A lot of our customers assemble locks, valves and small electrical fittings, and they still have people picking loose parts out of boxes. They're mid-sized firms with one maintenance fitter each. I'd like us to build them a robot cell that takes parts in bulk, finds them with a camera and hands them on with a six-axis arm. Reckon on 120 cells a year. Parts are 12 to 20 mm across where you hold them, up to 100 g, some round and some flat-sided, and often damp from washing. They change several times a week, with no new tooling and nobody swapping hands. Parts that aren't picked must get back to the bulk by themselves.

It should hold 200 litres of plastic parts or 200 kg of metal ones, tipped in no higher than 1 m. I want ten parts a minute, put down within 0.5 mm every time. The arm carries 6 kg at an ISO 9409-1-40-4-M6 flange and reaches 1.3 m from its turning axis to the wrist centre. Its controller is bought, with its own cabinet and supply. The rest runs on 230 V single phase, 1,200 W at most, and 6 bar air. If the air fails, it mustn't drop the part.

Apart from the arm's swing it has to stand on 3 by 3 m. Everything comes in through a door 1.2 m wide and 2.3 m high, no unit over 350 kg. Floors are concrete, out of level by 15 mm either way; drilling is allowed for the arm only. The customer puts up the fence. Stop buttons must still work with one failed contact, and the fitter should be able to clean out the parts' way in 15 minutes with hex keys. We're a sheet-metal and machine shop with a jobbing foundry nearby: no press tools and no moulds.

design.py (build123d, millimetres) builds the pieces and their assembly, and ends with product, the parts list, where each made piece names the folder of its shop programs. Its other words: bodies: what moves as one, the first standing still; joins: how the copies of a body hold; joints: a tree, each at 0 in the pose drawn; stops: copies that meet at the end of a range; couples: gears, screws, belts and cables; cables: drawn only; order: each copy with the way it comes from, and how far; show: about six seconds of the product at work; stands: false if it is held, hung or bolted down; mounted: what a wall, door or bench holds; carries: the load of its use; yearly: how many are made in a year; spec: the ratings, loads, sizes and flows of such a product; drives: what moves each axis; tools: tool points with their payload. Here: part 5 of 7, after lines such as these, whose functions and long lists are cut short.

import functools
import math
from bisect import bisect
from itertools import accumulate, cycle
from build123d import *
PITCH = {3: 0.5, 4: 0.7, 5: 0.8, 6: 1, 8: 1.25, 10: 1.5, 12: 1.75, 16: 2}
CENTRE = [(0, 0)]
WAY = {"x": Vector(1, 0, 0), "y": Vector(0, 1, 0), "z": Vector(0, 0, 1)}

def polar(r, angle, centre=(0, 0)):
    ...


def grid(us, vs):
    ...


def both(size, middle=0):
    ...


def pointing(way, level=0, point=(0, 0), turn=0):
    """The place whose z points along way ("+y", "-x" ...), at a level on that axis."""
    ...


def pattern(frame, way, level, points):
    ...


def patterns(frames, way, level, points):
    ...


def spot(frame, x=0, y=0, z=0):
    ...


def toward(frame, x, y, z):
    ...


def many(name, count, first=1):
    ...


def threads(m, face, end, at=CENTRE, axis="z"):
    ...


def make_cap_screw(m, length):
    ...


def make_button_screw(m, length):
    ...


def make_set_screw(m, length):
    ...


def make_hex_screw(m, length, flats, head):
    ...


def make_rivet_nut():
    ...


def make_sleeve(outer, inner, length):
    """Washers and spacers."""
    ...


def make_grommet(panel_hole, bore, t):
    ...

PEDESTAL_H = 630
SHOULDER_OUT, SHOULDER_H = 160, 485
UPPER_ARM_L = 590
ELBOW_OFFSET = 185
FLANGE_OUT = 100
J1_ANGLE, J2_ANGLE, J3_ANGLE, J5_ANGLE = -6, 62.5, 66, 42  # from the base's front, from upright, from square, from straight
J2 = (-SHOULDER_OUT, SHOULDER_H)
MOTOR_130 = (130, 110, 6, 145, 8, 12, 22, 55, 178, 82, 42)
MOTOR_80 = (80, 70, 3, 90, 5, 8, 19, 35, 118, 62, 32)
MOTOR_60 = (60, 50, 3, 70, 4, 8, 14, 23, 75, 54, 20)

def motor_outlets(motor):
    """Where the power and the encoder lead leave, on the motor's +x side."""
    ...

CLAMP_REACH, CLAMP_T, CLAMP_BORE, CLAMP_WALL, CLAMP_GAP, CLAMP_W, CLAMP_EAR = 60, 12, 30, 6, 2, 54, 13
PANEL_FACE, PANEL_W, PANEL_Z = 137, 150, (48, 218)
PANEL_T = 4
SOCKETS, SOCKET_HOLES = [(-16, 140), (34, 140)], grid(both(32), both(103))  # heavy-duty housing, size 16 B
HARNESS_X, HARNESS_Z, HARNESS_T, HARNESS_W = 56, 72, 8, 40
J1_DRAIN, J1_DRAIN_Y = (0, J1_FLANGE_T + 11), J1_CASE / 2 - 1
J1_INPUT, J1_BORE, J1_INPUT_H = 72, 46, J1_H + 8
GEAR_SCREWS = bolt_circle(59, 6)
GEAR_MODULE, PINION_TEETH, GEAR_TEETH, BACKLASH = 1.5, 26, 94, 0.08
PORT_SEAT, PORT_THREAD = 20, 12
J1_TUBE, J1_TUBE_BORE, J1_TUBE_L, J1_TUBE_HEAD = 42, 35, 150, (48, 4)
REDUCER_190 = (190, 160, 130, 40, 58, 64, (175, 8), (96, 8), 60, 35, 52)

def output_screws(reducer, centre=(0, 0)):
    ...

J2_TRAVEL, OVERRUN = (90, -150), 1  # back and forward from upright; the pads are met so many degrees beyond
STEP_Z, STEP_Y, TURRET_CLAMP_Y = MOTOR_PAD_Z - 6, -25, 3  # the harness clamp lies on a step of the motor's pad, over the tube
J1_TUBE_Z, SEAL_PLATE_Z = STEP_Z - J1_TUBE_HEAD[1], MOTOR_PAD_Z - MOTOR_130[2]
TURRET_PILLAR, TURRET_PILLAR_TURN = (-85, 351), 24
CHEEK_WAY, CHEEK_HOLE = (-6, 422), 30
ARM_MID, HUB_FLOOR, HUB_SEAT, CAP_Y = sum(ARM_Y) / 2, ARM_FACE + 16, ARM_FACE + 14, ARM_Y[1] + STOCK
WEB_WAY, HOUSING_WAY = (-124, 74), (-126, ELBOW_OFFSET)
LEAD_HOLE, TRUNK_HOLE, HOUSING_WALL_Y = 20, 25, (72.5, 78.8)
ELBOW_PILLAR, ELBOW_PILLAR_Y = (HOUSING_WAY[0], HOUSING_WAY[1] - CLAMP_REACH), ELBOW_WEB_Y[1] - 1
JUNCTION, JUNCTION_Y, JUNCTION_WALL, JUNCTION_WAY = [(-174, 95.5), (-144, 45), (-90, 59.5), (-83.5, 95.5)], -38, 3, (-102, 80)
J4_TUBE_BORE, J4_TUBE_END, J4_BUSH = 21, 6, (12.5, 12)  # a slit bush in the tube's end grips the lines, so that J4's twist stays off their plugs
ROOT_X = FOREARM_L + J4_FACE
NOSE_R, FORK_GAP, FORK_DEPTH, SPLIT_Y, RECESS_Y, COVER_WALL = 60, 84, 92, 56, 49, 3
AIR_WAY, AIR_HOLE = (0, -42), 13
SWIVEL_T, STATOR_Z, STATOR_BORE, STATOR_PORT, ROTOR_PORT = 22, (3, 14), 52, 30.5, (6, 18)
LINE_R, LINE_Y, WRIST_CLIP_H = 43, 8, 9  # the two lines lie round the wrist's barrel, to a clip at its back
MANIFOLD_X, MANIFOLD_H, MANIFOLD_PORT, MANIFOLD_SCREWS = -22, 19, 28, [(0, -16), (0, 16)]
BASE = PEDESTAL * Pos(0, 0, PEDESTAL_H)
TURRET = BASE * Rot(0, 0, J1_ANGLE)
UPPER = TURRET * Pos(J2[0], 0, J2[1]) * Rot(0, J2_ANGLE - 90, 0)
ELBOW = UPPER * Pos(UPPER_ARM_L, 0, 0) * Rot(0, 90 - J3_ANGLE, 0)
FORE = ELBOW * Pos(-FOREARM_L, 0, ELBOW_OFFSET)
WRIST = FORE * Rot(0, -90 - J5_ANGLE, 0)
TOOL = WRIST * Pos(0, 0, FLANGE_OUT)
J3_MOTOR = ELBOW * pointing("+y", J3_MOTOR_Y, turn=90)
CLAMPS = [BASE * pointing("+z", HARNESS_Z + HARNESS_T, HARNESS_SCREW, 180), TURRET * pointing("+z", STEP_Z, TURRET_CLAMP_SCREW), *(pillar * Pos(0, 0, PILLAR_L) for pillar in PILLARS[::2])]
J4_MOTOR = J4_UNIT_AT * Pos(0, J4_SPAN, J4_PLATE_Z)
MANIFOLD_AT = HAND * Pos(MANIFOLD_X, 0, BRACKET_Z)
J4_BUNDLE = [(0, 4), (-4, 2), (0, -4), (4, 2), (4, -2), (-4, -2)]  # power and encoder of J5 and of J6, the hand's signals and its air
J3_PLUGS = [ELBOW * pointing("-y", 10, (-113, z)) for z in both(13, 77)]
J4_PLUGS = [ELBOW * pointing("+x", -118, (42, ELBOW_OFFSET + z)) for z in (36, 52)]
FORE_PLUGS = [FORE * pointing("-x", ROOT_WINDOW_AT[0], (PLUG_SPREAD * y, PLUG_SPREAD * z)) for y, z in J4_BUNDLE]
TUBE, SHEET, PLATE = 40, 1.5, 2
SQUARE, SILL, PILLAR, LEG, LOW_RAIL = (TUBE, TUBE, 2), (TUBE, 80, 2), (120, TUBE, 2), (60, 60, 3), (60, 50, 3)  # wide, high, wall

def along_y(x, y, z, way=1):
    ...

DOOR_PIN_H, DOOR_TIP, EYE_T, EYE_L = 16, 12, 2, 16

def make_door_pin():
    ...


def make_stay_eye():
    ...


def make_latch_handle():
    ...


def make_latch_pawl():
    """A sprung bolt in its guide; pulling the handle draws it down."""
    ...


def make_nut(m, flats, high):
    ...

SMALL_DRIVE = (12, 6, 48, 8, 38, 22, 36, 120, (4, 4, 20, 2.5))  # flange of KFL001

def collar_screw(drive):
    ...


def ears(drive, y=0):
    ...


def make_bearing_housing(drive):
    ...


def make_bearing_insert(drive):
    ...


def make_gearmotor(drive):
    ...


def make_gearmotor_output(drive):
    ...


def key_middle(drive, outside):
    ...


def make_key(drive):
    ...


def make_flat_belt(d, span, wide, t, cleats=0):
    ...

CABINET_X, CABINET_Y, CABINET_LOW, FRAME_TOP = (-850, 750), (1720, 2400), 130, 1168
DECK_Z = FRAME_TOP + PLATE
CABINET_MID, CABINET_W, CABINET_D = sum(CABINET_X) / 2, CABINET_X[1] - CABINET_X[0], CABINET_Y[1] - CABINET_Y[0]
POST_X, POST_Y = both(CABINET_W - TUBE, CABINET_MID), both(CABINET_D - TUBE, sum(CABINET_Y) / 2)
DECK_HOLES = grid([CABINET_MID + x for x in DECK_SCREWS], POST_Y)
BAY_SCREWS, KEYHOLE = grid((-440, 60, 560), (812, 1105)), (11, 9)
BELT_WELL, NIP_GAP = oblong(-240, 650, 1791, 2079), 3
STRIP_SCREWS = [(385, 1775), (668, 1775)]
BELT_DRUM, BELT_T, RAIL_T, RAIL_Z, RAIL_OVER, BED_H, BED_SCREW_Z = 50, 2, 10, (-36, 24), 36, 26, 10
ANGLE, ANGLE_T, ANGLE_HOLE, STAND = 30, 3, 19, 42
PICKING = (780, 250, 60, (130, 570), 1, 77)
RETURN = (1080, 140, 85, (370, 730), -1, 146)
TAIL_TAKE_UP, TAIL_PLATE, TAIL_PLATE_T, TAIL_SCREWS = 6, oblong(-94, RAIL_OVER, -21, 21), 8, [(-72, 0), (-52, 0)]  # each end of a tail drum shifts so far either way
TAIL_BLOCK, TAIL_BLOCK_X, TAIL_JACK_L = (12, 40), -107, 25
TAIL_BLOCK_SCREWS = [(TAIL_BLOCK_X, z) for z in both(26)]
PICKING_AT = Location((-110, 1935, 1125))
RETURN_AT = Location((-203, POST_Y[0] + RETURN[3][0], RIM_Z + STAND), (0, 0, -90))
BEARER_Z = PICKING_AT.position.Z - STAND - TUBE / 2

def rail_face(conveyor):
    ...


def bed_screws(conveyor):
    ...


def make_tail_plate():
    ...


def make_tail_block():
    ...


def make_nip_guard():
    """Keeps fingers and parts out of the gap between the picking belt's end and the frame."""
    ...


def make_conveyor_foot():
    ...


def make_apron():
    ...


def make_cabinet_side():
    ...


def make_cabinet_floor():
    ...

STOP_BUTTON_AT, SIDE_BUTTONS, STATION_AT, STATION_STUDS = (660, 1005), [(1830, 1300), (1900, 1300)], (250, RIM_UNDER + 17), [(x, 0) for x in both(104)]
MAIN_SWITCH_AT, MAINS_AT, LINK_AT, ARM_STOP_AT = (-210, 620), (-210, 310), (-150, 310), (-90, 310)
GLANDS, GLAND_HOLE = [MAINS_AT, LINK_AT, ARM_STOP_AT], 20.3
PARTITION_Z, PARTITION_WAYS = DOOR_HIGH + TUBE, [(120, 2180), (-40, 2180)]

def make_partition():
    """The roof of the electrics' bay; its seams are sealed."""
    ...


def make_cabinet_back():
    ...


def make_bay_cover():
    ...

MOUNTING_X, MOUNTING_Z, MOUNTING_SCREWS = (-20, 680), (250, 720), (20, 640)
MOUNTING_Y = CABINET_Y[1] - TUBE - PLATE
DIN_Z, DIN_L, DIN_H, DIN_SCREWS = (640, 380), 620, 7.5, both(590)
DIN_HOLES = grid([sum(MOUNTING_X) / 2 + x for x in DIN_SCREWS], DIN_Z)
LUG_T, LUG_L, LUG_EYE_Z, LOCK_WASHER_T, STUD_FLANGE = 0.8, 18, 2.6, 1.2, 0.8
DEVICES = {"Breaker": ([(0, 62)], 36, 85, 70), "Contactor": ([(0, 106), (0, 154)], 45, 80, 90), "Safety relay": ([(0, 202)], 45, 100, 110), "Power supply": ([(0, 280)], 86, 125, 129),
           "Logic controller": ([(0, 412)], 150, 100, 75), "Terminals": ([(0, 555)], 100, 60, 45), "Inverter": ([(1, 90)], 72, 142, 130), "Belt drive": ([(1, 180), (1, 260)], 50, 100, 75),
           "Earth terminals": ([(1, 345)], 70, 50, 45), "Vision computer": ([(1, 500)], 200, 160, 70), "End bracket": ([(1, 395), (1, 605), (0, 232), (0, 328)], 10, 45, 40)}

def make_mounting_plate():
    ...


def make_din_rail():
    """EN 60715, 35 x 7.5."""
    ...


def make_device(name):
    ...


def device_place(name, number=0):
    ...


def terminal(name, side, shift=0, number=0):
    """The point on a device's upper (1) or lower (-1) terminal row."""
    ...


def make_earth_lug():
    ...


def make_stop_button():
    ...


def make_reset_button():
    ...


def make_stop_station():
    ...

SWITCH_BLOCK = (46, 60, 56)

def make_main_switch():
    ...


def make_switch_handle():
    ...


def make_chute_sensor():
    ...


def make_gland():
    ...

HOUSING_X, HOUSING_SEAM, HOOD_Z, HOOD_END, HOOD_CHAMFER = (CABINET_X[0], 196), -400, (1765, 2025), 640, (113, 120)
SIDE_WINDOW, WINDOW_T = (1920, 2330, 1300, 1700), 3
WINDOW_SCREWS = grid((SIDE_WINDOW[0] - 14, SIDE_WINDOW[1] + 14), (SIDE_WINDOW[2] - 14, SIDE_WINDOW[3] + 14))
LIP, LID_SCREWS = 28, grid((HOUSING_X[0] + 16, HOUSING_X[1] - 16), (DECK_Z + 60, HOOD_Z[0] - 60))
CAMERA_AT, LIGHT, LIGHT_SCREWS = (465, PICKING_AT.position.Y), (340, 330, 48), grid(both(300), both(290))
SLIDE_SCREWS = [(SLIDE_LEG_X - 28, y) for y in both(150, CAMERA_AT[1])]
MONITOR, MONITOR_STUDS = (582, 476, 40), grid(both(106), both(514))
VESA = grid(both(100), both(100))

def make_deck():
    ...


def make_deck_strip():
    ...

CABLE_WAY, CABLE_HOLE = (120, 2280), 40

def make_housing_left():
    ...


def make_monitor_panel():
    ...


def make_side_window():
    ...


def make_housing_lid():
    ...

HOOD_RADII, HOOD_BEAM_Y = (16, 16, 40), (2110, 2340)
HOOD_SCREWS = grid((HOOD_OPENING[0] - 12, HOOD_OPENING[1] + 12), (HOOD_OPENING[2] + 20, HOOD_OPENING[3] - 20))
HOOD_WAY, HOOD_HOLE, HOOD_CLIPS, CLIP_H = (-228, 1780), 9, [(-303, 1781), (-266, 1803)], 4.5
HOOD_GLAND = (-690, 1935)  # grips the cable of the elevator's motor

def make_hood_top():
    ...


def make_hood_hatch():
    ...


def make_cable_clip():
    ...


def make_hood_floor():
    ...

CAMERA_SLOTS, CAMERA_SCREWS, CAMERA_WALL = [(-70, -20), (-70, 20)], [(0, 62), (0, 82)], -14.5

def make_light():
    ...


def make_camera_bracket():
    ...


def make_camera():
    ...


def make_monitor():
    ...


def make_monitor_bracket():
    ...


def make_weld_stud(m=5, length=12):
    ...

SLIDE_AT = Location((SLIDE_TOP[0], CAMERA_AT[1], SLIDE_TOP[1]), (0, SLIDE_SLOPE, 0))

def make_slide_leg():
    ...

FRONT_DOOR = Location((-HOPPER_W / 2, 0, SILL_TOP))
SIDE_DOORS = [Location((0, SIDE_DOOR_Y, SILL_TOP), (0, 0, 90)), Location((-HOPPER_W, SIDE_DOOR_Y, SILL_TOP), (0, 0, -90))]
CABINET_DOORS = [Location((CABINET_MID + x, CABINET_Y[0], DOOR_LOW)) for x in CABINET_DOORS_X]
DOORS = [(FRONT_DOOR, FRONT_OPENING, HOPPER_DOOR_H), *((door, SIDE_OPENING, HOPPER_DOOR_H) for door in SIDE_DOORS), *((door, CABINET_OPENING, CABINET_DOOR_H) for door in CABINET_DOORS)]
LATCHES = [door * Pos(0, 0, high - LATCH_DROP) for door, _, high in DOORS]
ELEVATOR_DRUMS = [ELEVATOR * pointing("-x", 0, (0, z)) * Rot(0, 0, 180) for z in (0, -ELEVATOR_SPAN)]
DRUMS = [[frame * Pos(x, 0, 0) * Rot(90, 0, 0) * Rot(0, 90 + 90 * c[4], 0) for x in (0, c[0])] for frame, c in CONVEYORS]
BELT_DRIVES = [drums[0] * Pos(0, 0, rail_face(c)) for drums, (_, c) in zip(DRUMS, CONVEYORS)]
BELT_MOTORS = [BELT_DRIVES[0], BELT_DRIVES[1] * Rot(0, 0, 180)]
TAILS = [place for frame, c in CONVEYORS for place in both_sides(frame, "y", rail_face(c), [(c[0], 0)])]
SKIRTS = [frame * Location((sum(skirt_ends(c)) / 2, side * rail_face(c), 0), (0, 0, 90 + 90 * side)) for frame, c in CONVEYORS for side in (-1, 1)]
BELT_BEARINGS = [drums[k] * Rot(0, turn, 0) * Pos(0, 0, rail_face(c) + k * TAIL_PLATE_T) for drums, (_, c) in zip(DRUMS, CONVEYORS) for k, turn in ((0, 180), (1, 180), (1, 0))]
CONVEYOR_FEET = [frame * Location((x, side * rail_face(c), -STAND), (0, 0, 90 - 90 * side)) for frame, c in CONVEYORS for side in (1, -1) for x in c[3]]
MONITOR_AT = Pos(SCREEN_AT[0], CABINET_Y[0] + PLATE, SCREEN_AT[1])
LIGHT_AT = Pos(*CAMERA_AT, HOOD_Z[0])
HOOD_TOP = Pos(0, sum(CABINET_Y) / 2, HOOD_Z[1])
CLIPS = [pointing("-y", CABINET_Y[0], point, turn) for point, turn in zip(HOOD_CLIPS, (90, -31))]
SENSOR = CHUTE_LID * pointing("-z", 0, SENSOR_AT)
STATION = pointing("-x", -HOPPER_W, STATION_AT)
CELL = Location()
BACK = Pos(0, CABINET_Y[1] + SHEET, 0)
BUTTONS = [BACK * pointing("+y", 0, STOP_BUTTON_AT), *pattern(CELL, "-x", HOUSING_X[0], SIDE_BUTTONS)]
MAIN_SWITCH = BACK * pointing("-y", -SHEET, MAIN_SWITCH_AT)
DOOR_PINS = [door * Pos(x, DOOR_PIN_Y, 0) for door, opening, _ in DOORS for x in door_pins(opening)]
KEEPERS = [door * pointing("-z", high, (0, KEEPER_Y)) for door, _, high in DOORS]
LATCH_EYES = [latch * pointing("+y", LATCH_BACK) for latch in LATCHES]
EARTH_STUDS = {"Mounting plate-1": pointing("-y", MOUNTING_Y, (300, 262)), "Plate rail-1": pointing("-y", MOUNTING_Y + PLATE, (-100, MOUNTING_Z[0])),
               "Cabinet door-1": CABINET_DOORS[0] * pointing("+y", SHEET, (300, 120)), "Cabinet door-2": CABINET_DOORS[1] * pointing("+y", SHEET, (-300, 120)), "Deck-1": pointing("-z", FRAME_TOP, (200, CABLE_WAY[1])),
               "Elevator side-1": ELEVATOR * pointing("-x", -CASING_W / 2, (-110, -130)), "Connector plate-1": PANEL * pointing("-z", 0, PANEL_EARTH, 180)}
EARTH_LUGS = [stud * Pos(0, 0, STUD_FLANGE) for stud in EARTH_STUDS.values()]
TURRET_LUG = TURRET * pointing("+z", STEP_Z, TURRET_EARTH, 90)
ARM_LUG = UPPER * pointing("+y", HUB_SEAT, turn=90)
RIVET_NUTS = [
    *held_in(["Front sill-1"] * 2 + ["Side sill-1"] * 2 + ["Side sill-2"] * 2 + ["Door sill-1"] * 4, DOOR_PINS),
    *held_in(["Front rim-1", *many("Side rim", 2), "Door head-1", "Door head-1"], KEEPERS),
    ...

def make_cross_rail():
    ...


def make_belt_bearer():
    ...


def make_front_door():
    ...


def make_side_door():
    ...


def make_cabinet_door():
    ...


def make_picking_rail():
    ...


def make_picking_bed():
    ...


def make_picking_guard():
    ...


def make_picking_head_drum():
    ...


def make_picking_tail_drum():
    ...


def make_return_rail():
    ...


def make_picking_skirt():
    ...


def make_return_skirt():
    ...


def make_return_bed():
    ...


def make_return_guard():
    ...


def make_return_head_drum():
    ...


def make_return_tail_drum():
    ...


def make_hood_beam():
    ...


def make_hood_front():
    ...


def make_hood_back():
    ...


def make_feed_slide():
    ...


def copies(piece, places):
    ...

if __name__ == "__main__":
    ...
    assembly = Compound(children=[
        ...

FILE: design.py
        *copies(make_cross_rail(), [along_y(x, sum(POST_Y) / 2, z) for z, x in grid((CABINET_LOW + TUBE / 2, FRAME_TOP - TUBE / 2), POST_X)]),  # Cross rail
        *copies(make_belt_bearer(), [along_y(PICKING_AT.position.X + x, sum(POST_Y) / 2, BEARER_Z) for x in PICKING[3]]),  # Belt bearer
        Pos(0, CABINET_Y[0], 0) * make_apron(),  # Apron-1
        *copies(make_cabinet_side(), [Pos(x, 0, 0) for x in both(CABINET_W + SHEET, CABINET_MID)]),  # Cabinet side
        Pos(0, sum(POST_Y) / 2, CABINET_LOW + TUBE) * make_cabinet_floor(),  # Cabinet floor-1
        Pos(0, 0, PARTITION_Z) * make_partition(),  # Partition-1
        *copies(make_grommet(CABLE_HOLE, 34, SHEET), pattern(CELL, "+z", PARTITION_Z, PARTITION_WAYS)),  # Partition grommet
        Pos(0, CABINET_Y[1], 0) * make_cabinet_back(),  # Cabinet back-1
        *copies(make_rivet_nut(), [place for _, place in RIVET_NUTS]),  # Rivet nut
        BACK * make_bay_cover(),  # Bay cover-1
        *copies(make_button_screw(5, 12), pattern(BACK, "+y", SHEET, BAY_SCREWS)),  # Bay cover screw

        # doors
        FRONT_DOOR * make_front_door(),  # Front door-1
        *copies(make_side_door(), SIDE_DOORS),  # Side door
        *copies(make_cabinet_door(), CABINET_DOORS),  # Cabinet door
        *copies(make_door_pin(), DOOR_PINS),  # Door pin
        *copies(make_cap_screw(5, 12), [keeper * Pos(0, 0, EYE_T) for keeper in KEEPERS]),  # Keeper
        *copies(make_stay_eye(), KEEPERS + LATCH_EYES),  # Stay eye
        *copies(make_latch_handle(), LATCHES),  # Latch handle
        *copies(make_latch_pawl(), LATCHES),  # Latch pawl
        *copies(make_cap_screw(5, 16), [eye * Pos(0, 0, EYE_T) for eye in LATCH_EYES]),  # Latch screw

        # conveyors
        *copies(make_picking_rail(), [PICKING_AT * Pos(0, y, 0) for y in both(2 * rail_face(PICKING) - RAIL_T)]),  # Picking rail
        PICKING_AT * Pos(32, 0, BELT_DRUM / 2) * Rot(180, 0, 0) * make_picking_bed(),  # Picking bed-1
        *copies(make_picking_guard(), [PICKING_AT * Pos(0, y, 0) for y in both(2 * rail_face(PICKING) + SHEET)]),  # Picking guard
        *copies(make_picking_skirt(), SKIRTS[:2]),  # Picking skirt
        *copies(make_button_screw(5, 25), pattern(PICKING_AT, "-y", -rail_face(PICKING) - SHEET, bed_screws(PICKING)) + pattern(PICKING_AT, "+y", rail_face(PICKING) + SHEET, bed_screws(PICKING))),  # Picking bed screw
        DRUMS[0][0] * make_picking_head_drum(),  # Picking head drum-1
        DRUMS[0][1] * make_picking_tail_drum(),  # Picking tail drum-1
        PICKING_AT * Rot(90, 0, 0) * make_flat_belt(BELT_DRUM, *PICKING[:2], BELT_T),  # Picking belt-1
        DRUMS[0][0] * Pos(0, 0, key_middle(SMALL_DRIVE, rail_face(PICKING))) * make_key(SMALL_DRIVE),  # Belt key-1
        *copies(make_return_rail(), [RETURN_AT * Pos(0, y, 0) for y in both(2 * rail_face(RETURN) - RAIL_T)]),  # Return rail
        RETURN_AT * Pos(32, 0, BELT_DRUM / 2) * Rot(180, 0, 0) * make_return_bed(),  # Return bed-1
        *copies(make_return_guard(), [RETURN_AT * Pos(0, y, 0) for y in both(2 * rail_face(RETURN) + SHEET)]),  # Return guard
        *copies(make_return_skirt(), SKIRTS[2:]),  # Return skirt
        *copies(make_button_screw(5, 25), pattern(RETURN_AT, "-y", -rail_face(RETURN) - SHEET, bed_screws(RETURN)) + pattern(RETURN_AT, "+y", rail_face(RETURN) + SHEET, bed_screws(RETURN))),  # Return bed screw
        DRUMS[1][0] * make_return_head_drum(),  # Return head drum-1
        DRUMS[1][1] * make_return_tail_drum(),  # Return tail drum-1
        RETURN_AT * Rot(90, 0, 0) * make_flat_belt(BELT_DRUM, *RETURN[:2], BELT_T),  # Return belt-1
        DRUMS[1][0] * Pos(0, 0, key_middle(SMALL_DRIVE, rail_face(RETURN))) * make_key(SMALL_DRIVE),  # Belt key-2
        *copies(make_tail_plate(), TAILS),  # Tail plate

        *copies(make_hex_screw(6, 16, 10, 4), patterns(TAILS, "+z", TAIL_PLATE_T, TAIL_SCREWS)),  # Tail plate screw
        *copies(make_tail_block(), TAILS),  # Tail block
        *copies(make_cap_screw(5, 20), patterns(TAILS, "+z", TAIL_BLOCK[0], TAIL_BLOCK_SCREWS)),  # Tail block screw
        *copies(make_set_screw(6, TAIL_JACK_L), patterns(TAILS, "-x", TAIL_PLATE[0][0] - TAIL_JACK_L, [(0, TAIL_BLOCK[0] / 2)])),  # Tail jack screw
        *copies(make_bearing_housing(SMALL_DRIVE), BELT_BEARINGS),  # Belt bearing
        *copies(make_bearing_insert(SMALL_DRIVE), BELT_BEARINGS),  # Belt bearing insert
        *copies(make_set_screw(4, 5), [unit * pointing("+x", SMALL_DRIVE[0] / 2 + 5, collar_screw(SMALL_DRIVE)) for unit in BELT_BEARINGS]),  # Collar screw
        *copies(make_gearmotor(SMALL_DRIVE), BELT_MOTORS),  # Belt gearmotor
        *copies(make_gearmotor_output(SMALL_DRIVE), BELT_DRIVES),  # Belt worm wheel
        *copies(make_cap_screw(6, 14), [place for unit in BELT_BEARINGS for place in pattern(unit, "+z", SMALL_DRIVE[3], ears(SMALL_DRIVE))]),  # Belt bearing screw
        *copies(make_cap_screw(6, 16), [place for unit in BELT_DRIVES for place in pattern(unit, "+z", SMALL_DRIVE[3], ears(SMALL_DRIVE))]),  # Belt gearmotor screw
        *copies(make_conveyor_foot(), CONVEYOR_FEET),  # Conveyor foot
        *copies(make_button_screw(5, 12), [foot * pointing("+y", ANGLE_T, (0, ANGLE_HOLE)) for foot in CONVEYOR_FEET]),  # Foot side screw
        *copies(make_cap_screw(5, 16), [foot * Pos(0, ANGLE_HOLE, ANGLE_T) for foot in CONVEYOR_FEET]),  # Foot screw

        # upper housing and hood
        Pos(0, 0, FRAME_TOP) * make_deck(),  # Deck-1
        Pos(BELT_WELL[1][0], CAMERA_AT[1], FRAME_TOP) * make_nip_guard(),  # Nip guard-1
        *copies(make_grommet(CABLE_HOLE, 34, PLATE), [Pos(*CABLE_WAY, z) for z in (FRAME_TOP, HOOD_Z[0])]),  # Riser grommet
        *copies(make_button_screw(5, 12), pattern(CELL, "+z", DECK_Z, DECK_HOLES)),  # Deck screw
        Pos(0, 0, DECK_Z) * make_deck_strip(),  # Deck strip-1
        *copies(make_button_screw(5, 12), pattern(CELL, "+z", DECK_Z + PLATE, STRIP_SCREWS)),  # Deck strip screw
        CELL * make_housing_left(),  # Housing left-1
        CELL * make_monitor_panel(),  # Monitor panel-1
        Pos(HOUSING_X[1], 0, 0) * make_side_window(),  # Side window-1
        *copies(make_button_screw(5, 16), pattern(CELL, "+x", HOUSING_X[1] + WINDOW_T, WINDOW_SCREWS)),  # Window screw
        Pos(0, CABINET_Y[1], 0) * make_housing_lid(),  # Housing lid-1
        *copies(make_button_screw(5, 12), pattern(BACK, "+y", 0, LID_SCREWS)),  # Lid screw
        Pos(0, 0, HOOD_Z[0]) * make_hood_floor(),  # Hood floor-1
        *copies(make_hood_beam(), [Pos((HOOD_END + CABINET_X[0]) / 2, y, HOOD_Z[0] + PLATE + SILL[1] / 2) for y in HOOD_BEAM_Y]),  # Hood beam
        Pos(0, sum(CABINET_Y) / 2, 0) * make_hood_top(),  # Hood top-1
        HOOD_TOP * make_hood_hatch(),  # Hood hatch-1
        *copies(make_button_screw(5, 12), pattern(HOOD_TOP, "+z", SHEET, HOOD_SCREWS)),  # Hood hatch screw
        pointing("-y", CABINET_Y[0] + SHEET, HOOD_WAY) * make_grommet(HOOD_HOLE, 5, SHEET),  # Hood grommet-1
        *copies(make_cable_clip(), CLIPS),  # Cable clip
        Pos(0, CABINET_Y[0] + SHEET / 2, 0) * make_hood_front(),  # Hood front-1
        Pos(0, CABINET_Y[1] - SHEET / 2, 0) * make_hood_back(),  # Hood back-1
        LIGHT_AT * make_light(),  # Light-1
        *copies(make_cap_screw(5, 25), pattern(LIGHT_AT, "-z", -14, LIGHT_SCREWS)),  # Light screw
        LIGHT_AT * make_camera_bracket(),  # Camera bracket-1
        *copies(make_cap_screw(4, 10), pattern(LIGHT_AT, "+z", 3, CAMERA_SLOTS)),  # Camera bracket screw
        LIGHT_AT * make_camera(),  # Camera-1
        *copies(make_cap_screw(3, 8), pattern(LIGHT_AT, "-x", CAMERA_WALL - 3, CAMERA_SCREWS)),  # Camera screw
        MONITOR_AT * make_monitor(),  # Monitor-1
        MONITOR_AT * make_monitor_bracket(),  # Monitor bracket-1
        *copies(make_cap_screw(4, 10), pattern(MONITOR_AT, "+y", MONITOR[2] + PLATE, VESA)),  # Monitor screw
        *copies(make_weld_stud(), pattern(MONITOR_AT, "+y", 0, MONITOR_STUDS)),  # Weld stud
        *copies(make_nut(5, 8, 4.7), pattern(MONITOR_AT, "+y", PLATE, MONITOR_STUDS)),  # Monitor nut
        SLIDE_AT * make_feed_slide(),  # Feed slide-1
        CELL * make_slide_leg(),  # Slide leg-1
        *copies(make_cap_screw(5, 16), pattern(CELL, "+z", DECK_Z + 3, SLIDE_SCREWS)),  # Slide screw

        # electrics
        Pos(0, MOUNTING_Y, 0) * make_mounting_plate(),  # Mounting plate-1
        *copies(make_cap_screw(5, 12), pattern(CELL, "-y", MOUNTING_Y, grid(MOUNTING_SCREWS, MOUNTING_Z))),  # Mounting plate screw
        *copies(make_din_rail(), [Pos(sum(MOUNTING_X) / 2, MOUNTING_Y, z) for z in DIN_Z]),  # DIN rail
        *copies(make_button_screw(5, 12), pattern(CELL, "-y", MOUNTING_Y - 1, DIN_HOLES)),  # DIN rail screw
        *copies(make_weld_stud(), EARTH_STUDS.values()),  # Earth stud
        *copies(make_earth_lug(), [*EARTH_LUGS, TURRET_LUG, ARM_LUG]),  # Earth lug
        *copies(make_sleeve(10, 5.3, LOCK_WASHER_T), [lug * Pos(0, 0, LUG_T) for lug in (*EARTH_LUGS, TURRET_LUG, ARM_LUG)]),  # Earth lock washer
        *copies(make_nut(5, 8, 4.7), [lug * Pos(0, 0, LUG_T + LOCK_WASHER_T) for lug in EARTH_LUGS]),  # Earth nut
        *copies(make_cap_screw(5, 10), patterns((TURRET_LUG, ARM_LUG), "+z", LUG_T + LOCK_WASHER_T, CENTRE)),  # Earth screw
        device_place("Breaker") * make_device("Breaker"),  # Breaker-1
        *copies(make_device("Contactor"), [device_place("Contactor", k) for k in range(2)]),  # Contactor
        device_place("Safety relay") * make_device("Safety relay"),  # Safety relay-1
        device_place("Power supply") * make_device("Power supply"),  # Power supply-1
        device_place("Logic controller") * make_device("Logic controller"),  # Logic controller-1
        device_place("Terminals") * make_device("Terminals"),  # Terminals-1
        device_place("Inverter") * make_device("Inverter"),  # Inverter-1
        *copies(make_device("Belt drive"), [device_place("Belt drive", k) for k in range(2)]),  # Belt drive
        device_place("Earth terminals") * make_device("Earth terminals"),  # Earth terminals-1
        device_place("Vision computer") * make_device("Vision computer"),  # Vision computer-1
        *copies(make_device("End bracket"), [device_place("End bracket", k) for k in range(4)]),  # End bracket
        *copies(make_stop_button(), BUTTONS[:2]),  # Stop button
        BUTTONS[2] * make_reset_button(),  # Reset button-1
        STATION * make_stop_station(),  # Stop station-1
        *copies(make_weld_stud(), pattern(STATION, "+z", 0, STATION_STUDS)),  # Station stud
        *copies(make_nut(5, 8, 4.7), pattern(STATION, "+z", 4, STATION_STUDS)),  # Station nut
        MAIN_SWITCH * make_main_switch(),  # Main switch-1
        BACK * pointing("+y", 0, MAIN_SWITCH_AT) * make_switch_handle(),  # Isolator knob-1
        SENSOR * make_chute_sensor(),  # Chute sensor-1
        SENSOR * pointing("-z", -SHEET) * make_nut(12, 17, 4),  # Sensor nut-1
        *copies(make_gland(), pattern(BACK, "+y", 0, GLANDS) + [pointing("-y", CABINET_Y[0], HOOD_GLAND)]),  # Cable gland
        *copies(make_nut(20, 26, 6), pattern(BACK, "-y", -SHEET, GLANDS) + [pointing("+y", CABINET_Y[0] + SHEET, HOOD_GLAND)]),  # Gland nut
        *copies(make_nut(22, 28, 6), [button * pointing("-z", -t) for button, t in zip(BUTTONS, (SHEET, PLATE, PLATE))]),  # Button nut
    ])


# ================================================================ cables
def stretch(body, frame, *points):
    return [(body, (frame * Pos(*point)).position) for point in points]


def beside(route, u, v, frame=TURRET):
    """One strand of a bundle: u along the frame's x and v along its y where the route starts, along its z."""
    runs = [(b - a).normalized() for (_, a), (_, b) in zip(route, route[1:])]
    shift = Vector(toward(frame, 1, 0, 0)) * u + Vector(toward(frame, 0, 1, 0)) * v
    strand = [(route[0][0], route[0][1] + shift)]
    for (body, corner), before, after in zip(route[1:], runs, runs[1:] + runs[-1:]):
        mitre = (before + after).normalized()
        strand.append((body, corner + shift - before * (shift.dot(mitre) / before.dot(mitre))))
        shift -= mitre * (2 * shift.dot(mitre))
    return strand


def cable(d, finish, *stretches):
    """Runs from corner to corner, and round each in a bend of six diameters' radius where there is room."""
    route = [corner for part in stretches for corner in part]
    runs = [b - a for (_, a), (_, b) in zip(route, route[1:])]
    halves = [0, *(math.tan(math.radians(a.get_angle(b)) / 2) for a, b in zip(runs, runs[1:])), 0]
    through = [(*route[0], runs[0])]
    for k, (body, corner) in enumerate(route[1:-1], 1):
        r = min(6 * d, *((runs[j].length - 1) / (halves[j] + halves[j + 1] + 1e-9) for j in (k - 1, k)))
        ways = (runs[k - 1].normalized() * -1, runs[k].normalized()) if r * halves[k] > 1 else (Vector(),)
        through += [(body, corner + way * r * halves[k], run) for way, run in zip(ways, runs[k - 1:])]
    through.append((*route[-1], runs[-1]))
    return {"d": d, "finish": finish, "through": [[body, [round(v, 1) for v in point], [round(v, 3) for v in way.normalized()]] for body, point, way in through]}


POWER, SIGNAL, PALE_LEAD, AIR, EARTH = "black rubber", "black rubber", "#b9b6b0 plastic", "#d8dde0 plastic", "#7fae2b plastic"


def swept(route, r=75, steps=4):
    """The route with each corner laid in a wide bend, which all strands of a bundle share."""
    points = [route[0]]
    for (_, a), (body, corner), (_, b) in zip(route, route[1:], route[2:]):
        before, after = (corner - a).normalized(), (b - corner).normalized()
        turn, inward = math.radians(before.get_angle(after)), (after - before * after.dot(before)).normalized()
        centre, reach = corner - before * r * math.tan(turn / 2) + inward * r, r / math.cos(turn / steps / 2)
        points += [(body, centre + (before * math.sin(t) - inward * math.cos(t)) * reach) for t in (turn * (k + 0.5) / steps for k in range(steps))]
    return [*points, route[-1]]


TUBE_FOOT, LOOP_Y, ELBOW_LOOP_Y, CROSSING = J1_TUBE_Z - J1_TUBE_L, 288, 304, polar(CLAMP_REACH, TURRET_PILLAR_TURN, TURRET_PILLAR)
BASE_LOOP = stretch("frame", BASE, (0, 0, TUBE_FOOT), (0, 0, 190), (-85, 0, 120), (-85, 0, 24), (HARNESS_X, 0, 24), (HARNESS_X, 0, HARNESS_Z + HARNESS_T))
J1_WAY = stretch("frame", BASE, (0, 0, TUBE_FOOT)) + stretch("turret", TURRET, (0, TURRET_CLAMP_Y, J1_TUBE_Z), (0, TURRET_CLAMP_Y, STEP_Z + CLAMP_T))
SHOULDER_LOOP = swept(stretch("turret", TURRET, (CROSSING[0], 164, CROSSING[1]), (CROSSING[0], LOOP_Y, CROSSING[1]), (J2[0], LOOP_Y, SHOULDER_H)) + stretch("upper arm", UPPER, (0, CAP_Y - 2, 0)))
ELBOW_LOOP = swept(stretch("upper arm", UPPER, (UPPER_ARM_L, CAP_Y - 2, 0)) + stretch("elbow", ELBOW, (0, ELBOW_LOOP_Y, 0), (-160, ELBOW_LOOP_Y, 20), (HOUSING_WAY[0], ELBOW_LOOP_Y, HOUSING_WAY[1]), (HOUSING_WAY[0], HOUSING_WALL_Y[1] + 3, HOUSING_WAY[1])))
TO_SHOULDER = J1_WAY[-1:] + stretch("turret", TURRET, (0, TURRET_CLAMP_Y, CHEEK_WAY[1]), *((CHEEK_WAY[0], y, CHEEK_WAY[1]) for y in (50, 98, 119)), (CROSSING[0], 140, CROSSING[1])) + SHOULDER_LOOP
TRUNK = TO_SHOULDER + stretch("upper arm", UPPER, (0, 174, 0), (UPPER_ARM_L, 174, 0))
J3_BRANCH_Y = 122
J3_BRANCH, HOUSING_BRANCH = (TRUNK + ELBOW_LOOP[:-1] + stretch("elbow", ELBOW, (HOUSING_WAY[0], y, HOUSING_WAY[1])) for y in (J3_BRANCH_Y, 62))
J4_LOOP = (stretch("forearm", FORE, (ROOT_X - J4_TUBE_END - 8, 0, 0), (ROOT_X + J4_BUSH[1], 0, 0))
           + stretch("elbow", ELBOW, *((x, y, ELBOW_OFFSET + z) for x, y, z in ((-160, 0, 0), (-84, 0, 0), (-84, -48, 20), (-132, -48, 42), (HOUSING_WAY[0], 62, 0)))))


def from_socket(number, x, z):
    y = SOCKETS[number][0] + x
    return stretch("frame", BASE, (PANEL_FACE - 10, y, z), (PANEL_FACE - 26, y, z))


def through_j1(start, place, top):
    """At its place in the bundle: down through the base's clamp, round the loop, and up through the turret's clamp to the level top."""
    loop, way = beside(BASE_LOOP, *place)[:0:-1], beside(J1_WAY, *place)
    over = lambda body, point, z: (body, Vector(point.X, point.Y, z))
    return [*start, over(*loop[0], start[-1][1].Z), *loop, *way, over(*way[-1], PEDESTAL_H + top)]


def in_trunk(route, start, j1_place, place):
    return through_j1(start, j1_place, CHEEK_WAY[1] - place[1]) + beside(route, *place)[2:]


def plugged(d, finish, body, plug, size, leads, before, after):
    """The harness's line to a plug, and the lead that goes on from it. leads: how far each runs straight."""
    ends = [stretch(body, plug, (0, 0, side * (size[1] / 2 + lead)), (0, 0, side * size[1] / 2)) for side, lead in zip((-1, 1), leads)]
    return cable(d, finish, before, ends[0]), cable(d, finish, ends[1][::-1], after)


def to_j3(which, d, size, shift, line, *points):
    """Leaves the sleeve inside its clamp, and passes the pillar to the junction cover."""
    (x, z), (way_x, way_z), y = WEB_WAY, JUNCTION_WAY, J3_BRANCH_Y + shift
    before = in_trunk(J3_BRANCH, *line) + stretch("elbow", ELBOW, (ELBOW_PILLAR[0] - 16, y, ELBOW_PILLAR[1]), (x, y, z + shift), (x, 52, z + shift))
    after = stretch("elbow", ELBOW, (way_x, JUNCTION_Y + 9, way_z + shift), (way_x, JUNCTION_Y - 3, way_z + shift), (way_x, -68 - shift, way_z + shift), *points)
    return plugged(d, PALE_LEAD, "elbow", J3_PLUGS[which], size, (10, 8), before, after + into_outlet("elbow", J3_MOTOR, MOTOR_80, which, 24))


def to_j4(which, d, size, leads, line, lead_in):
    x, y, _ = spot(ELBOW.inverse() * J4_PLUGS[which], z=-size[1] / 2 - leads[0])
    before = in_trunk(HOUSING_BRANCH, *line) + stretch("elbow", ELBOW, (HOUSING_WAY[0], y, ELBOW_OFFSET - 6 * which), (x, y, ELBOW_OFFSET - 6 * which))
    return plugged(d, POWER, "elbow", J4_PLUGS[which], size, leads, before, into_outlet("elbow", J4_MOTOR, MOTOR_60, which, lead_in))


def to_forearm(number, d, finish, size, line, after):
    before = in_trunk(HOUSING_BRANCH, *line) + beside(J4_LOOP, *J4_BUNDLE[number], FORE * pointing("+x"))[-2::-1]
    return plugged(d, finish, "forearm", FORE_PLUGS[number], size, (8, 20), before, after)


def into_outlet(body, frame, motor, which, lead_in):
    x, y, z = motor_outlets(motor)[which]
    return stretch(body, frame, (x + lead_in, y, z), (x, y, z))


def to_hand(side):
    """Out of the forearm in a slack loop of 190 between the fork's cheeks, which follows J5; then from the wrist's clip round its barrel to the feed-through."""
    y, port, corner = side * 2.05, side * STATOR_PORT, LINE_R * math.tan(math.radians(22.5))
    return (stretch("forearm", FORE, (240, y, -33), (176, y, AIR_WAY[1]), (FORK_DEPTH + 3.5, y, AIR_WAY[1]), (78, y, AIR_WAY[1]), (82, side * 12, 10), (64, side * 35, 10), (62, side * 35, -30), (47, side * 10, -30), (47, side * LINE_Y, 12))
            + stretch("wrist", WRIST, (0, side * LINE_Y, -LINE_R), (corner, side * LINE_Y, -LINE_R), (LINE_R, side * 18, -corner), (LINE_R, port, corner), (STATOR_PORT, port, 45), (STATOR_PORT, port, FLANGE_OUT + STATOR_Z[0])))


def to_valves(side):
    x, z = side * ROTOR_PORT[0], ROTOR_PORT[1]
    return stretch("flange", TOOL, (x, -31, z), (x, -47, z)) + stretch("flange", MANIFOLD_AT, (x, -47, 10), (x, -MANIFOLD_PORT, 10))


def to_lug(body, lug):
    return stretch(body, lug, (0, LUG_L + 22, LUG_EYE_Z), (0, LUG_L, LUG_EYE_Z))


def earth(host, *stretches):
    return cable(4, EARTH, *stretches, to_lug("frame", EARTH_LUGS[list(EARTH_STUDS).index(host)]))


def from_earth_terminal(side, shift, level, *points):
    start = terminal("Earth terminals", side, shift)
    return stretch("frame", CELL, start, (*start[:2], level), *points)


def door_earth(number):
    """Lies in a loop on the floor, so that the door can be lifted out and set aside."""
    host = f"Cabinet door-{number}"
    x, y, z = spot(EARTH_STUDS[host], 0, 80, STUD_FLANGE + LUG_EYE_Z)
    floor = CABINET_LOW + TUBE + SHEET + 2.5
    return earth(host, from_earth_terminal(-1, 10 * number, floor, (x - 350, y + 500, floor), (x + 250, y + 250, floor), (x, y + 150, floor), (x, y + 60, z), (x, y, z)))


def lead(d, finish, start, *points, end):
    """Inside the cabinet, from terminal to terminal; the points between are (x, z) in the wiring plane."""
    plane = MOUNTING_Y - 50
    return cable(d, finish, stretch("frame", CELL, start, *((p[0], plane, p[1]) if len(p) == 2 else p for p in points), end))


def link(d, finish, start, level, end):
    """Up or down from a terminal to a level, along it, and into the other terminal."""
    return lead(d, finish, start, (*start[:2], level), (*end[:2], level), end=end)


def through_partition(start, level, way, dx, dy):
    """From a terminal out of the wiring plane, and up through one of the partition's grommets."""
    x, y = PARTITION_WAYS[way][0] + dx, PARTITION_WAYS[way][1] + dy
    return stretch("frame", CELL, start, (*start[:2], level), (start[0], y, level), (x, y, PARTITION_Z - 70), (x, y, PARTITION_Z + 60))


def riser(start, level, dx, dy, top):
    """On up through the deck."""
    x, y = CABLE_WAY[0] + dx, CABLE_WAY[1] + dy
    return through_partition(start, level, 0, dx, dy) + stretch("frame", CELL, (x, y, 980), (x, y, top))


def to_button(number):
    return stretch("frame", BUTTONS[number], (0, 0, -110), (0, 0, -46))


def from_gland(at, finish, y, level, end):
    """A cable from outside, along the front of the devices."""
    return lead(9, finish, (at[0], CABINET_Y[1] + SHEET + 24, at[1]), (at[0], y, at[1]), (end[0], y, level), (*end[:2], level), end=end)


def switch_terminal(side, shift):
    return spot(MAIN_SWITCH, shift, side * SWITCH_BLOCK[1] / 2, SWITCH_BLOCK[2] - 8)


def door_stay(keeper, eye):
    """The check wire hangs in a bight behind the shut door."""
    return cable(2, STAINLESS, stretch("frame", keeper, (EYE_L, 0, EYE_T / 2), (60, 0, EYE_T / 2 + 1)), stretch("frame", eye, (60, 0, EYE_T / 2), (EYE_L, 0, EYE_T / 2)))


def to_gearmotor(frame, drive, *points):
    box, long = drive[6:8]
    y, top = -0.58 * long, drive[3] + 1.38 * box + 3
    return stretch("frame", CELL, *points) + stretch("frame", frame, (0, y, top + 45), (0, y, top))


def belt_lead(number, *points):
    return cable(7, POWER, through_partition(terminal("Belt drive", 1, 15, number), 490, 1, -9, 16 * number - 8), to_gearmotor(BELT_MOTORS[number], SMALL_DRIVE, *points))


HOOD_RUN = HOOD_Z[0] + 130


# ================================================================ the product
BLACK, GREY, LIGHT_GREY, MOTOR_GREY = "#1d1e1f paint", "#8e929a paint", "#9b9ea3 paint", "#3b3d49 paint"
PALE, STAND_BLUE, BRIGHT, STAINLESS = "#d3e3f2 paint", "#bccdd6 paint", "bright steel", "stainless steel"


def made(folder, material, finish):
    return {"folder": folder, "material": material, "finish": finish}


def bought(what, finish, grams, **more):
    return {"bought": what, "finish": finish, "grams": grams, **more}


def pillar_threads(m, length, stud):
    return [{"male": True, "d": m, "pitch": PITCH[m], "from": [0, 0, 0], "to": [0, 0, -stud]}, *threads(m, length, length - stud - 3)]


def some(name, *numbers):
    return [f"{name}-{k}" for k in numbers]


def joined(how, first, *others):
    return [[first, other, how] for other in others]


def paired(how, firsts, seconds):
    return [[first, second, how] for first, second in zip(firsts, seconds)]


def way_of(frame, way):
    return toward(frame, *(WAY[way[1]] * (1 if way[0] == "+" else -1)))


def hinge(name, on, moves, frame, way, span=None, y=0):
    return {"name": name, "type": "hinge", "on": on, "moves": moves, "at": spot(frame, 0, y, 0), "axis": way_of(frame, way), **({"range": span} if span else {})}


def reducer(follows, drive, ratio, *between):
    return {"follows": follows, "drive": drive, "ratio": ratio, "between": list(between), "unit": True}


def servo(joint, rated, peak, speed, **more):
    return {"joint": joint, "by": [f"{joint} motor-1", f"{joint} rotor-1"], "rated": rated, "peak": peak, "speed": speed, "brake": True, **more}


def put(frame, way, travel, *names):
    return {"put": list(names), "from": way_of(frame, way), "travel": travel}


def led(frame, name, *moves):
    """Comes in by several straight moves, given from its place outward."""
    return {"put": [name], "path": [[round(v, 3) for v in Vector(toward(frame, *move)) * Vector(move).length] for move in moves]}


def each(frames, way, travel, name, count=1, first=1):
    """count copies at each of the frames."""
    return [put(frame, way, travel, *many(name, count, first + k * count)) for k, frame in enumerate(frames)]


def group(name, first, *steps):
    return {"group": name, "steps": [{"put": first if isinstance(first, list) else [first]}, *steps]}


def rivet_nuts(frame, hosts, *moves):
    """The hosts' rivet nuts, each set along its own axis; the moves bring it there."""
    numbers = [(k, place) for k, (host, place) in enumerate(RIVET_NUTS, 1) if host.startswith(hosts)]
    return [{"put": [f"Rivet nut-{k}"], "path": [spot(Location((0, 0, 0), place.orientation), 0, 0, 14), *led(frame, "", *moves)["path"]]} for k, place in numbers]


def earthing(host, travel=45):
    """The stud is shot on last of all welds, and kept bare of paint."""
    number = list(EARTH_STUDS).index(host) + 1
    return [put(EARTH_STUDS[host], "+z", travel, f"Earth {part}-{number}") for part in ("stud", "lug", "lock washer", "nut")]


def wound(name):
    """Toothed belts are slipped on with the motor slid in; that of J4 hangs on its wheel when the motor goes in. Conveyor belts are closed by their hinge pin with the take-up slack"""
    return {"put": [name], "in_place": "wound"}


def motor_parts(joint):
    return [f"{joint} {part}-1" for part in ("motor", "brake", "encoder", "rotor")]


def wave_parts(joint):
    return [f"{joint} {part}-1" for part in ("reducer housing", "flexspline", "wave generator")]


def on_shaft(frame, pulley, screw):
    return [put(frame, "+z", 40, pulley), put(frame, "+x", 25, f"Pulley set screw-{screw}")]


def cycloidal_joint(joint, case, motor):
    return [group(f"{joint} reducer", [f"{joint} reducer case-1", f"{joint} reducer carrier-1"], put(case, "-z", 40, f"{joint} O-ring-1")),
            put(case, "+z", 80, f"@{joint} reducer"), put(case, "+z", 60, *many(f"{joint} case screw", 12)), put(motor, "-z", 30, f"{joint} shaft seal-1"),
            group(f"{joint} drive", motor_parts(joint), put(motor, "+z", 80, f"{joint} input gear-1"), put(motor, "+z", 40, f"{joint} input gear screw-1")),
            put(motor, "-z", 160, f"@{joint} drive"), put(motor, "-z", 240, *many(f"{joint} motor screw", 4))]


def clamp_parts(number):
    return [*(f"Clamp {part}-{number}" for part in ("jaw", "jaw screw", "cap")), *many("Clamp cap screw", 2, 2 * number - 1), LINER_NAMES[number - 1]]


def clamp_steps(number, travel):
    (jaw, screw, cap, *screws, liner), clamp = clamp_parts(number), CLAMPS[number - 1]
    return [*(put(clamp, "+z", travel, name) for name in (jaw, screw, liner)), led(clamp, cap, (8, 0, 0), (0, 0, travel)), put(clamp, "+x", 150, *screws)]


def arm_earth(number):
    """Lug, washer and screw on the turret (1) and the upper arm (2)."""
    return [*(f"Earth {part}-{len(EARTH_LUGS) + number}" for part in ("lug", "lock washer")), f"Earth screw-{number}"]


def belted_motor(joint, frame, pulley, screw):
    return group(f"{joint} drive", motor_parts(joint), put(frame, "+z", 40, f"{joint} motor plate-1"), put(frame, "+z", 30, *many(f"{joint} motor screw", 4)), *on_shaft(frame, pulley, screw))


def conveyor_steps(name, k, frame, *drive_steps):
    bearings, drive, tails = BELT_BEARINGS[3 * k:3 * k + 3], BELT_DRIVES[k], TAILS[2 * k:2 * k + 2]
    guards = [group(f"{name} guard {n}", f"{name} guard-{n}", put(frame, way, 40, f"{name} skirt-{n}")) for n, way in ((1, "+y"), (2, "-y"))]
    return group(f"{name} conveyor", f"{name} bed-1", *rivet_nuts(frame, f"{name} bed"), put(frame, "-y", 60, f"{name} rail-1"), guards[0], put(frame, "-y", 40, f"@{name} guard 1"), put(frame, "-y", 40, *many(f"{name} bed screw", 3)),
                 put(frame, "+y", 120, f"{name} head drum-1", f"{name} tail drum-1"), wound(f"{name} belt-1"), put(frame, "+y", 120, f"{name} rail-2"), guards[1], put(frame, "+y", 40, f"@{name} guard 2"),
                 put(frame, "+y", 40, *many(f"{name} bed screw", 3, 4)), *each(tails, "+z", 40, "Tail plate", 1, 2 * k + 1), *each(tails, "+z", 40, "Tail plate screw", 2, 4 * k + 1),
                 *each(tails, "+z", 40, "Tail block", 1, 2 * k + 1), *each(tails, "+z", 40, "Tail block screw", 2, 4 * k + 1), *(led(tail, f"Tail jack screw-{n}", (-22, 0, 0), (0, 0, 40)) for n, tail in enumerate(tails, 2 * k + 1)),
                 *(put(unit, "+z", 40, f"Belt bearing-{n}", f"Belt bearing insert-{n}") for n, unit in enumerate(bearings, 3 * k + 1)),
                 *each(bearings, "+x", 40, "Collar screw", 1, 3 * k + 4), *each(bearings, "+z", 40, "Belt bearing screw", 2, 6 * k + 1), put(drive, "+x", 20, f"Belt key-{k + 1}"), *drive_steps, *feet_steps(*((1, 2, 3, 4), (5, 7))[k]))


def feet_steps(*numbers):
    return [put(CONVEYOR_FEET[k - 1], "+y", 40, f"{name}-{k}") for k in numbers for name in ("Conveyor foot", "Foot side screw")]


def door_steps(number, name):
    door, _, _ = DOORS[number - 1]
    return [*(led(door, f"{piece}-{k}", (0, 0, 14), (0, -60, 0)) for k in (2 * number - 1, 2 * number) for piece in ("Rivet nut", "Door pin")),
            *(led(door, piece, (0, 0, -14), (0, -70, 0)) for piece in (f"Rivet nut-{len(DOOR_PINS) + number}", f"Stay eye-{number}", f"Keeper-{number}")),
            group(f"door {number}", name, put(door, "-y", 40, f"Latch handle-{number}"), put(door, "+y", 40, f"Latch pawl-{number}"), put(door, "+y", 40, f"Stay eye-{len(DOORS) + number}"), put(door, "+y", 40, f"Latch screw-{number}"),
                  *(earthing(name) if name in EARTH_STUDS else [])),
            {**led(door, f"@door {number}", (0, 0, DOOR_PIN_H + 4), (0, -80, 0)), "turn": {"at": spot(door), "axis": way_of(door, "+x"), "angle": DOOR_TIP}}]


LINER_NAMES = [*many("Harness liner", 2), *many("Sleeve liner", 2)]
FORE_PLUG_NAMES = ["Power plug-3", "Signal plug-3", "Power plug-4", "Signal plug-4", "Signal plug-5", "Air union-1"]
J5_RINGS = [*many("J5 bearing outer ring", 2), *many("J5 bearing inner ring", 2)]
J2_RANGE, J3_RANGE, J5_RANGE = sorted(end - J2_ANGLE for end in J2_TRAVEL), [J3_ANGLE - 75, J3_ANGLE + 155], [J5_ANGLE - 125, J5_ANGLE + 125]
J1_GEARING = GEAR_TEETH / PINION_TEETH
JAW_NAMES = [*many("Parallel jaw", 2), *many("Centric jaw", 3)]
ON_RAIL = {f"{name}-{k}": place for name, device in DEVICES.items() for k, place in enumerate(device[0], 1)}
BELT_AXES = [("elevator", ELEVATOR_DRUMS), ("picking", DRUMS[0]), ("return", DRUMS[1])]

BEFORE_CABINET, OVER_BELT = {"J1": -42, "J2": -53, "J3": 26, "J5": 28}, {"J2": -107, "J3": 92, "J5": 15}


def belts(turns, picking):
    """The picking belt brings a batch under the camera; then, with the elevator standing, it runs back and tips what is left onto the return belt."""
    return {"elevator head": min(turns, 2) * 120, "picking head": picking * 180, "return head": -turns * 180}


def fingers(stroke):
    return {f"jaw {k}": stroke for k in range(1, 6)}


product = {
    "name": "Vision parts-feeding cell with a six-axis arm",
    "yearly": 120,
    "pieces": {
        "Base": made("base", "ductile iron", BLACK),
        "Base bolt": {"bought": "ISO4762 M16x45"},
        "Base washer": {"bought": "ISO7089 M16"},
        "Base dowel": {"bought": "ISO2338 8x30"},
        "Stop block": made("stop_block", "steel C45", "blackened steel"),
        "Stop block screw": {"bought": "ISO4762 M8x25"},
        "Connector plate": made("connector_plate", "mild steel S235", BLACK),
        "Connector plate screw": {"bought": "ISO4762 M5x10"},
        "Power socket": bought("heavy-duty connector 16 B, keyed, 40 poles 250 V 16 A and earth, bulkhead housing", "#c9c3b4 paint", 260, material="aluminium"),
        "Signal socket": bought("heavy-duty connector 16 B, keyed, 72 poles 50 V 10 A, bulkhead housing", "#c9c3b4 paint", 260, material="aluminium"),
        "Socket screw": {"bought": "ISO4762 M4x8"},
        "Air fitting": bought("bulkhead fitting M6 with a bonded seal, push-in for 6 mm tube, barb for 4 mm", "nickel", 9, material="brass", threads=[{"male": True, "d": 6, "pitch": 1, "from": [0, 0, 0], "to": [0, 0, -PANEL_T - 2]}]),
        "Harness bracket": made("harness_bracket", "mild steel S235", BLACK),
        "Clamp jaw": made("clamp_jaw", "aluminium 6061-T6", "aluminium"),
        "Clamp jaw screw": {"bought": "ISO4762 M8x20"},
        "Clamp cap": made("clamp_cap", "aluminium 6061-T6", "aluminium"),
        "Clamp cap screw": {"bought": "ISO4762 M5x25"},
        "Harness liner": bought("slit rubber liner for a cable clamp, 30 x 23 x 12", "black rubber", 4.5, material="rubber EPDM"),
        "Sleeve liner": bought("slit rubber liner for a cable clamp, 30 x 18.5 x 12", "black rubber", 6.5, material="rubber EPDM"),
        "Power plug": bought("in-line plug and socket, keyed and latching, 6 poles 250 V 8 A", "black plastic", 7, material="PA6"),
        "Signal plug": bought("in-line plug and socket, keyed and latching, 12 poles 50 V 1.5 A", "grey plastic", 5, material="PA6"),
        "Air union": bought("straight push-in union for 4 mm tube, 1 MPa", "blue plastic", 3, material="POM"),
        "Battery plate": made("battery_plate", "mild steel S235", BLACK),
        "Battery plate screw": {"bought": "ISO4762 M4x10"},
        "Board spacer": bought("spacer sleeve M3 x 5, nylon", "white plastic", 0.2, material="PA6"),
        "Battery board": {"folder": "battery_board", "material": "FR4"},
        "Board screw": {"bought": "ISO4762 M3x10"},
        "J1 reducer case": bought("hollow two-stage cycloidal reducer 50 C, 32.5 to 1, 490 N m", BLACK, 5600, material="alloy steel", threads=threads(10, J1_DRAIN_Y, J1_DRAIN_Y - PORT_THREAD, [J1_DRAIN], "y")),
        "J1 reducer carrier": bought("hollow two-stage cycloidal reducer 50 C, 32.5 to 1, 490 N m", "grey steel", 7800, material="alloy steel"),
        "J1 reducer input": bought("hollow two-stage cycloidal reducer 50 C, 32.5 to 1, 490 N m", BRIGHT, 1400, material="alloy steel", threads=threads(5, J1_INPUT_H, J1_INPUT_H - 12, GEAR_SCREWS)),
        "J1 O-ring": bought("O-ring 200 x 2, NBR", "black rubber", 2, material="rubber NBR"),
        "J1 case screw": {"bought": "ISO4762 M8x25"},
        "Centre gear": made("centre_gear", "case-hardening steel 16MnCr5", BRIGHT),
        "J1 shaft seal": bought("radial shaft seal G 40 x 47 x 4, NBR", "black rubber", 2, material="rubber NBR"),
        "J1 face O-ring": bought("O-ring 156 x 2, NBR, face seal", "black rubber", 1.9, material="rubber NBR"),
        "Centre gear screw": {"bought": "ISO4762 M5x20"},
        "Turret": made("turret", "ductile iron", BLACK),
        "J1 carrier screw": {"bought": "ISO4762 M10x90"},
        "J1 cable tube": made("j1_cable_tube", "steel C45", "blackened steel"),
        "J1 seal plate": made("j1_seal_plate", "aluminium 6061-T6", "aluminium"),
        "J1 motor seal": bought("radial shaft seal 22 x 35 x 7, NBR", "black rubber", 6, material="rubber NBR"),
        "Seal plate O-ring": bought("O-ring 56 x 2, NBR", "black rubber", 0.7, material="rubber NBR"),
        "J1 motor": bought("AC servomotor 130 frame, 220 V 1.5 kW, 4.8 N m, with 24 V brake and 17-bit absolute encoder", MOTOR_GREY, 6300, material="aluminium"),
        "J1 brake": bought("AC servomotor 130 frame, 220 V 1.5 kW, 4.8 N m, with 24 V brake and 17-bit absolute encoder", "zinc steel", 900, material="steel"),
        "J1 encoder": bought("AC servomotor 130 frame, 220 V 1.5 kW, 4.8 N m, with 24 V brake and 17-bit absolute encoder", MOTOR_GREY, 250, material="aluminium"),
        "J1 rotor": bought("AC servomotor 130 frame, 220 V 1.5 kW, 4.8 N m, with 24 V brake and 17-bit absolute encoder", BRIGHT, 1700, material="steel", threads=threads(6, MOTOR_130[7], MOTOR_130[7] - 16)),
        "Pinion": made("pinion", "case-hardening steel 16MnCr5", BRIGHT),
        "Pinion set screw": {"bought": "ISO4026 M5x6"},
        "J1 motor screw": {"bought": "ISO4762 M8x25"},
        "Stop pin": made("stop_pin", "alloy steel 42CrMo4", "blackened steel"),
        "Pin buffer": bought("polyurethane buffer sleeve 22 x 16 x 20, 95 Shore A, bonded on", "black rubber", 4, material="rubber"),
        "Stop pin screw": {"bought": "ISO4762 M8x20"},
        "Cheek grommet": bought("rubber grommet for a 30 mm hole, long sleeve", "black rubber", 15, material="rubber EPDM"),
        "Grease plug": bought("screw plug M10 with bonded seal", "zinc steel", 9, material="steel", threads=[{"male": True, "d": 10, "pitch": 1.5, "from": [0, 0, 0], "to": [0, 0, -8]}]),
        "Breather": bought("filler and breather cap M16", "black plastic", 40, material="PA6", threads=[{"male": True, "d": 16, "pitch": 2, "from": [0, 0, 0], "to": [0, 0, -10]}]),
        "J2 reducer case": bought("two-stage cycloidal reducer 40 E, 121 to 1, 412 N m", "grey steel", 3900, material="alloy steel"),
        "J2 reducer carrier": bought("two-stage cycloidal reducer 40 E, 121 to 1, 412 N m", BRIGHT, 5400, material="alloy steel", threads=threads(10, 0, -18, output_screws(REDUCER_190))),
        "J2 input gear": bought("two-stage cycloidal reducer 40 E, 121 to 1, 412 N m", BRIGHT, 300, material="alloy steel"),
        "J2 input gear screw": {"bought": "ISO4762 M6x20"},
        "J2 O-ring": bought("O-ring 156 x 2, NBR", "black rubber", 1.5, material="rubber NBR"),
        "J2 shaft seal": bought("radial shaft seal 35 x 52 x 7, NBR", "black rubber", 12, material="rubber NBR"),
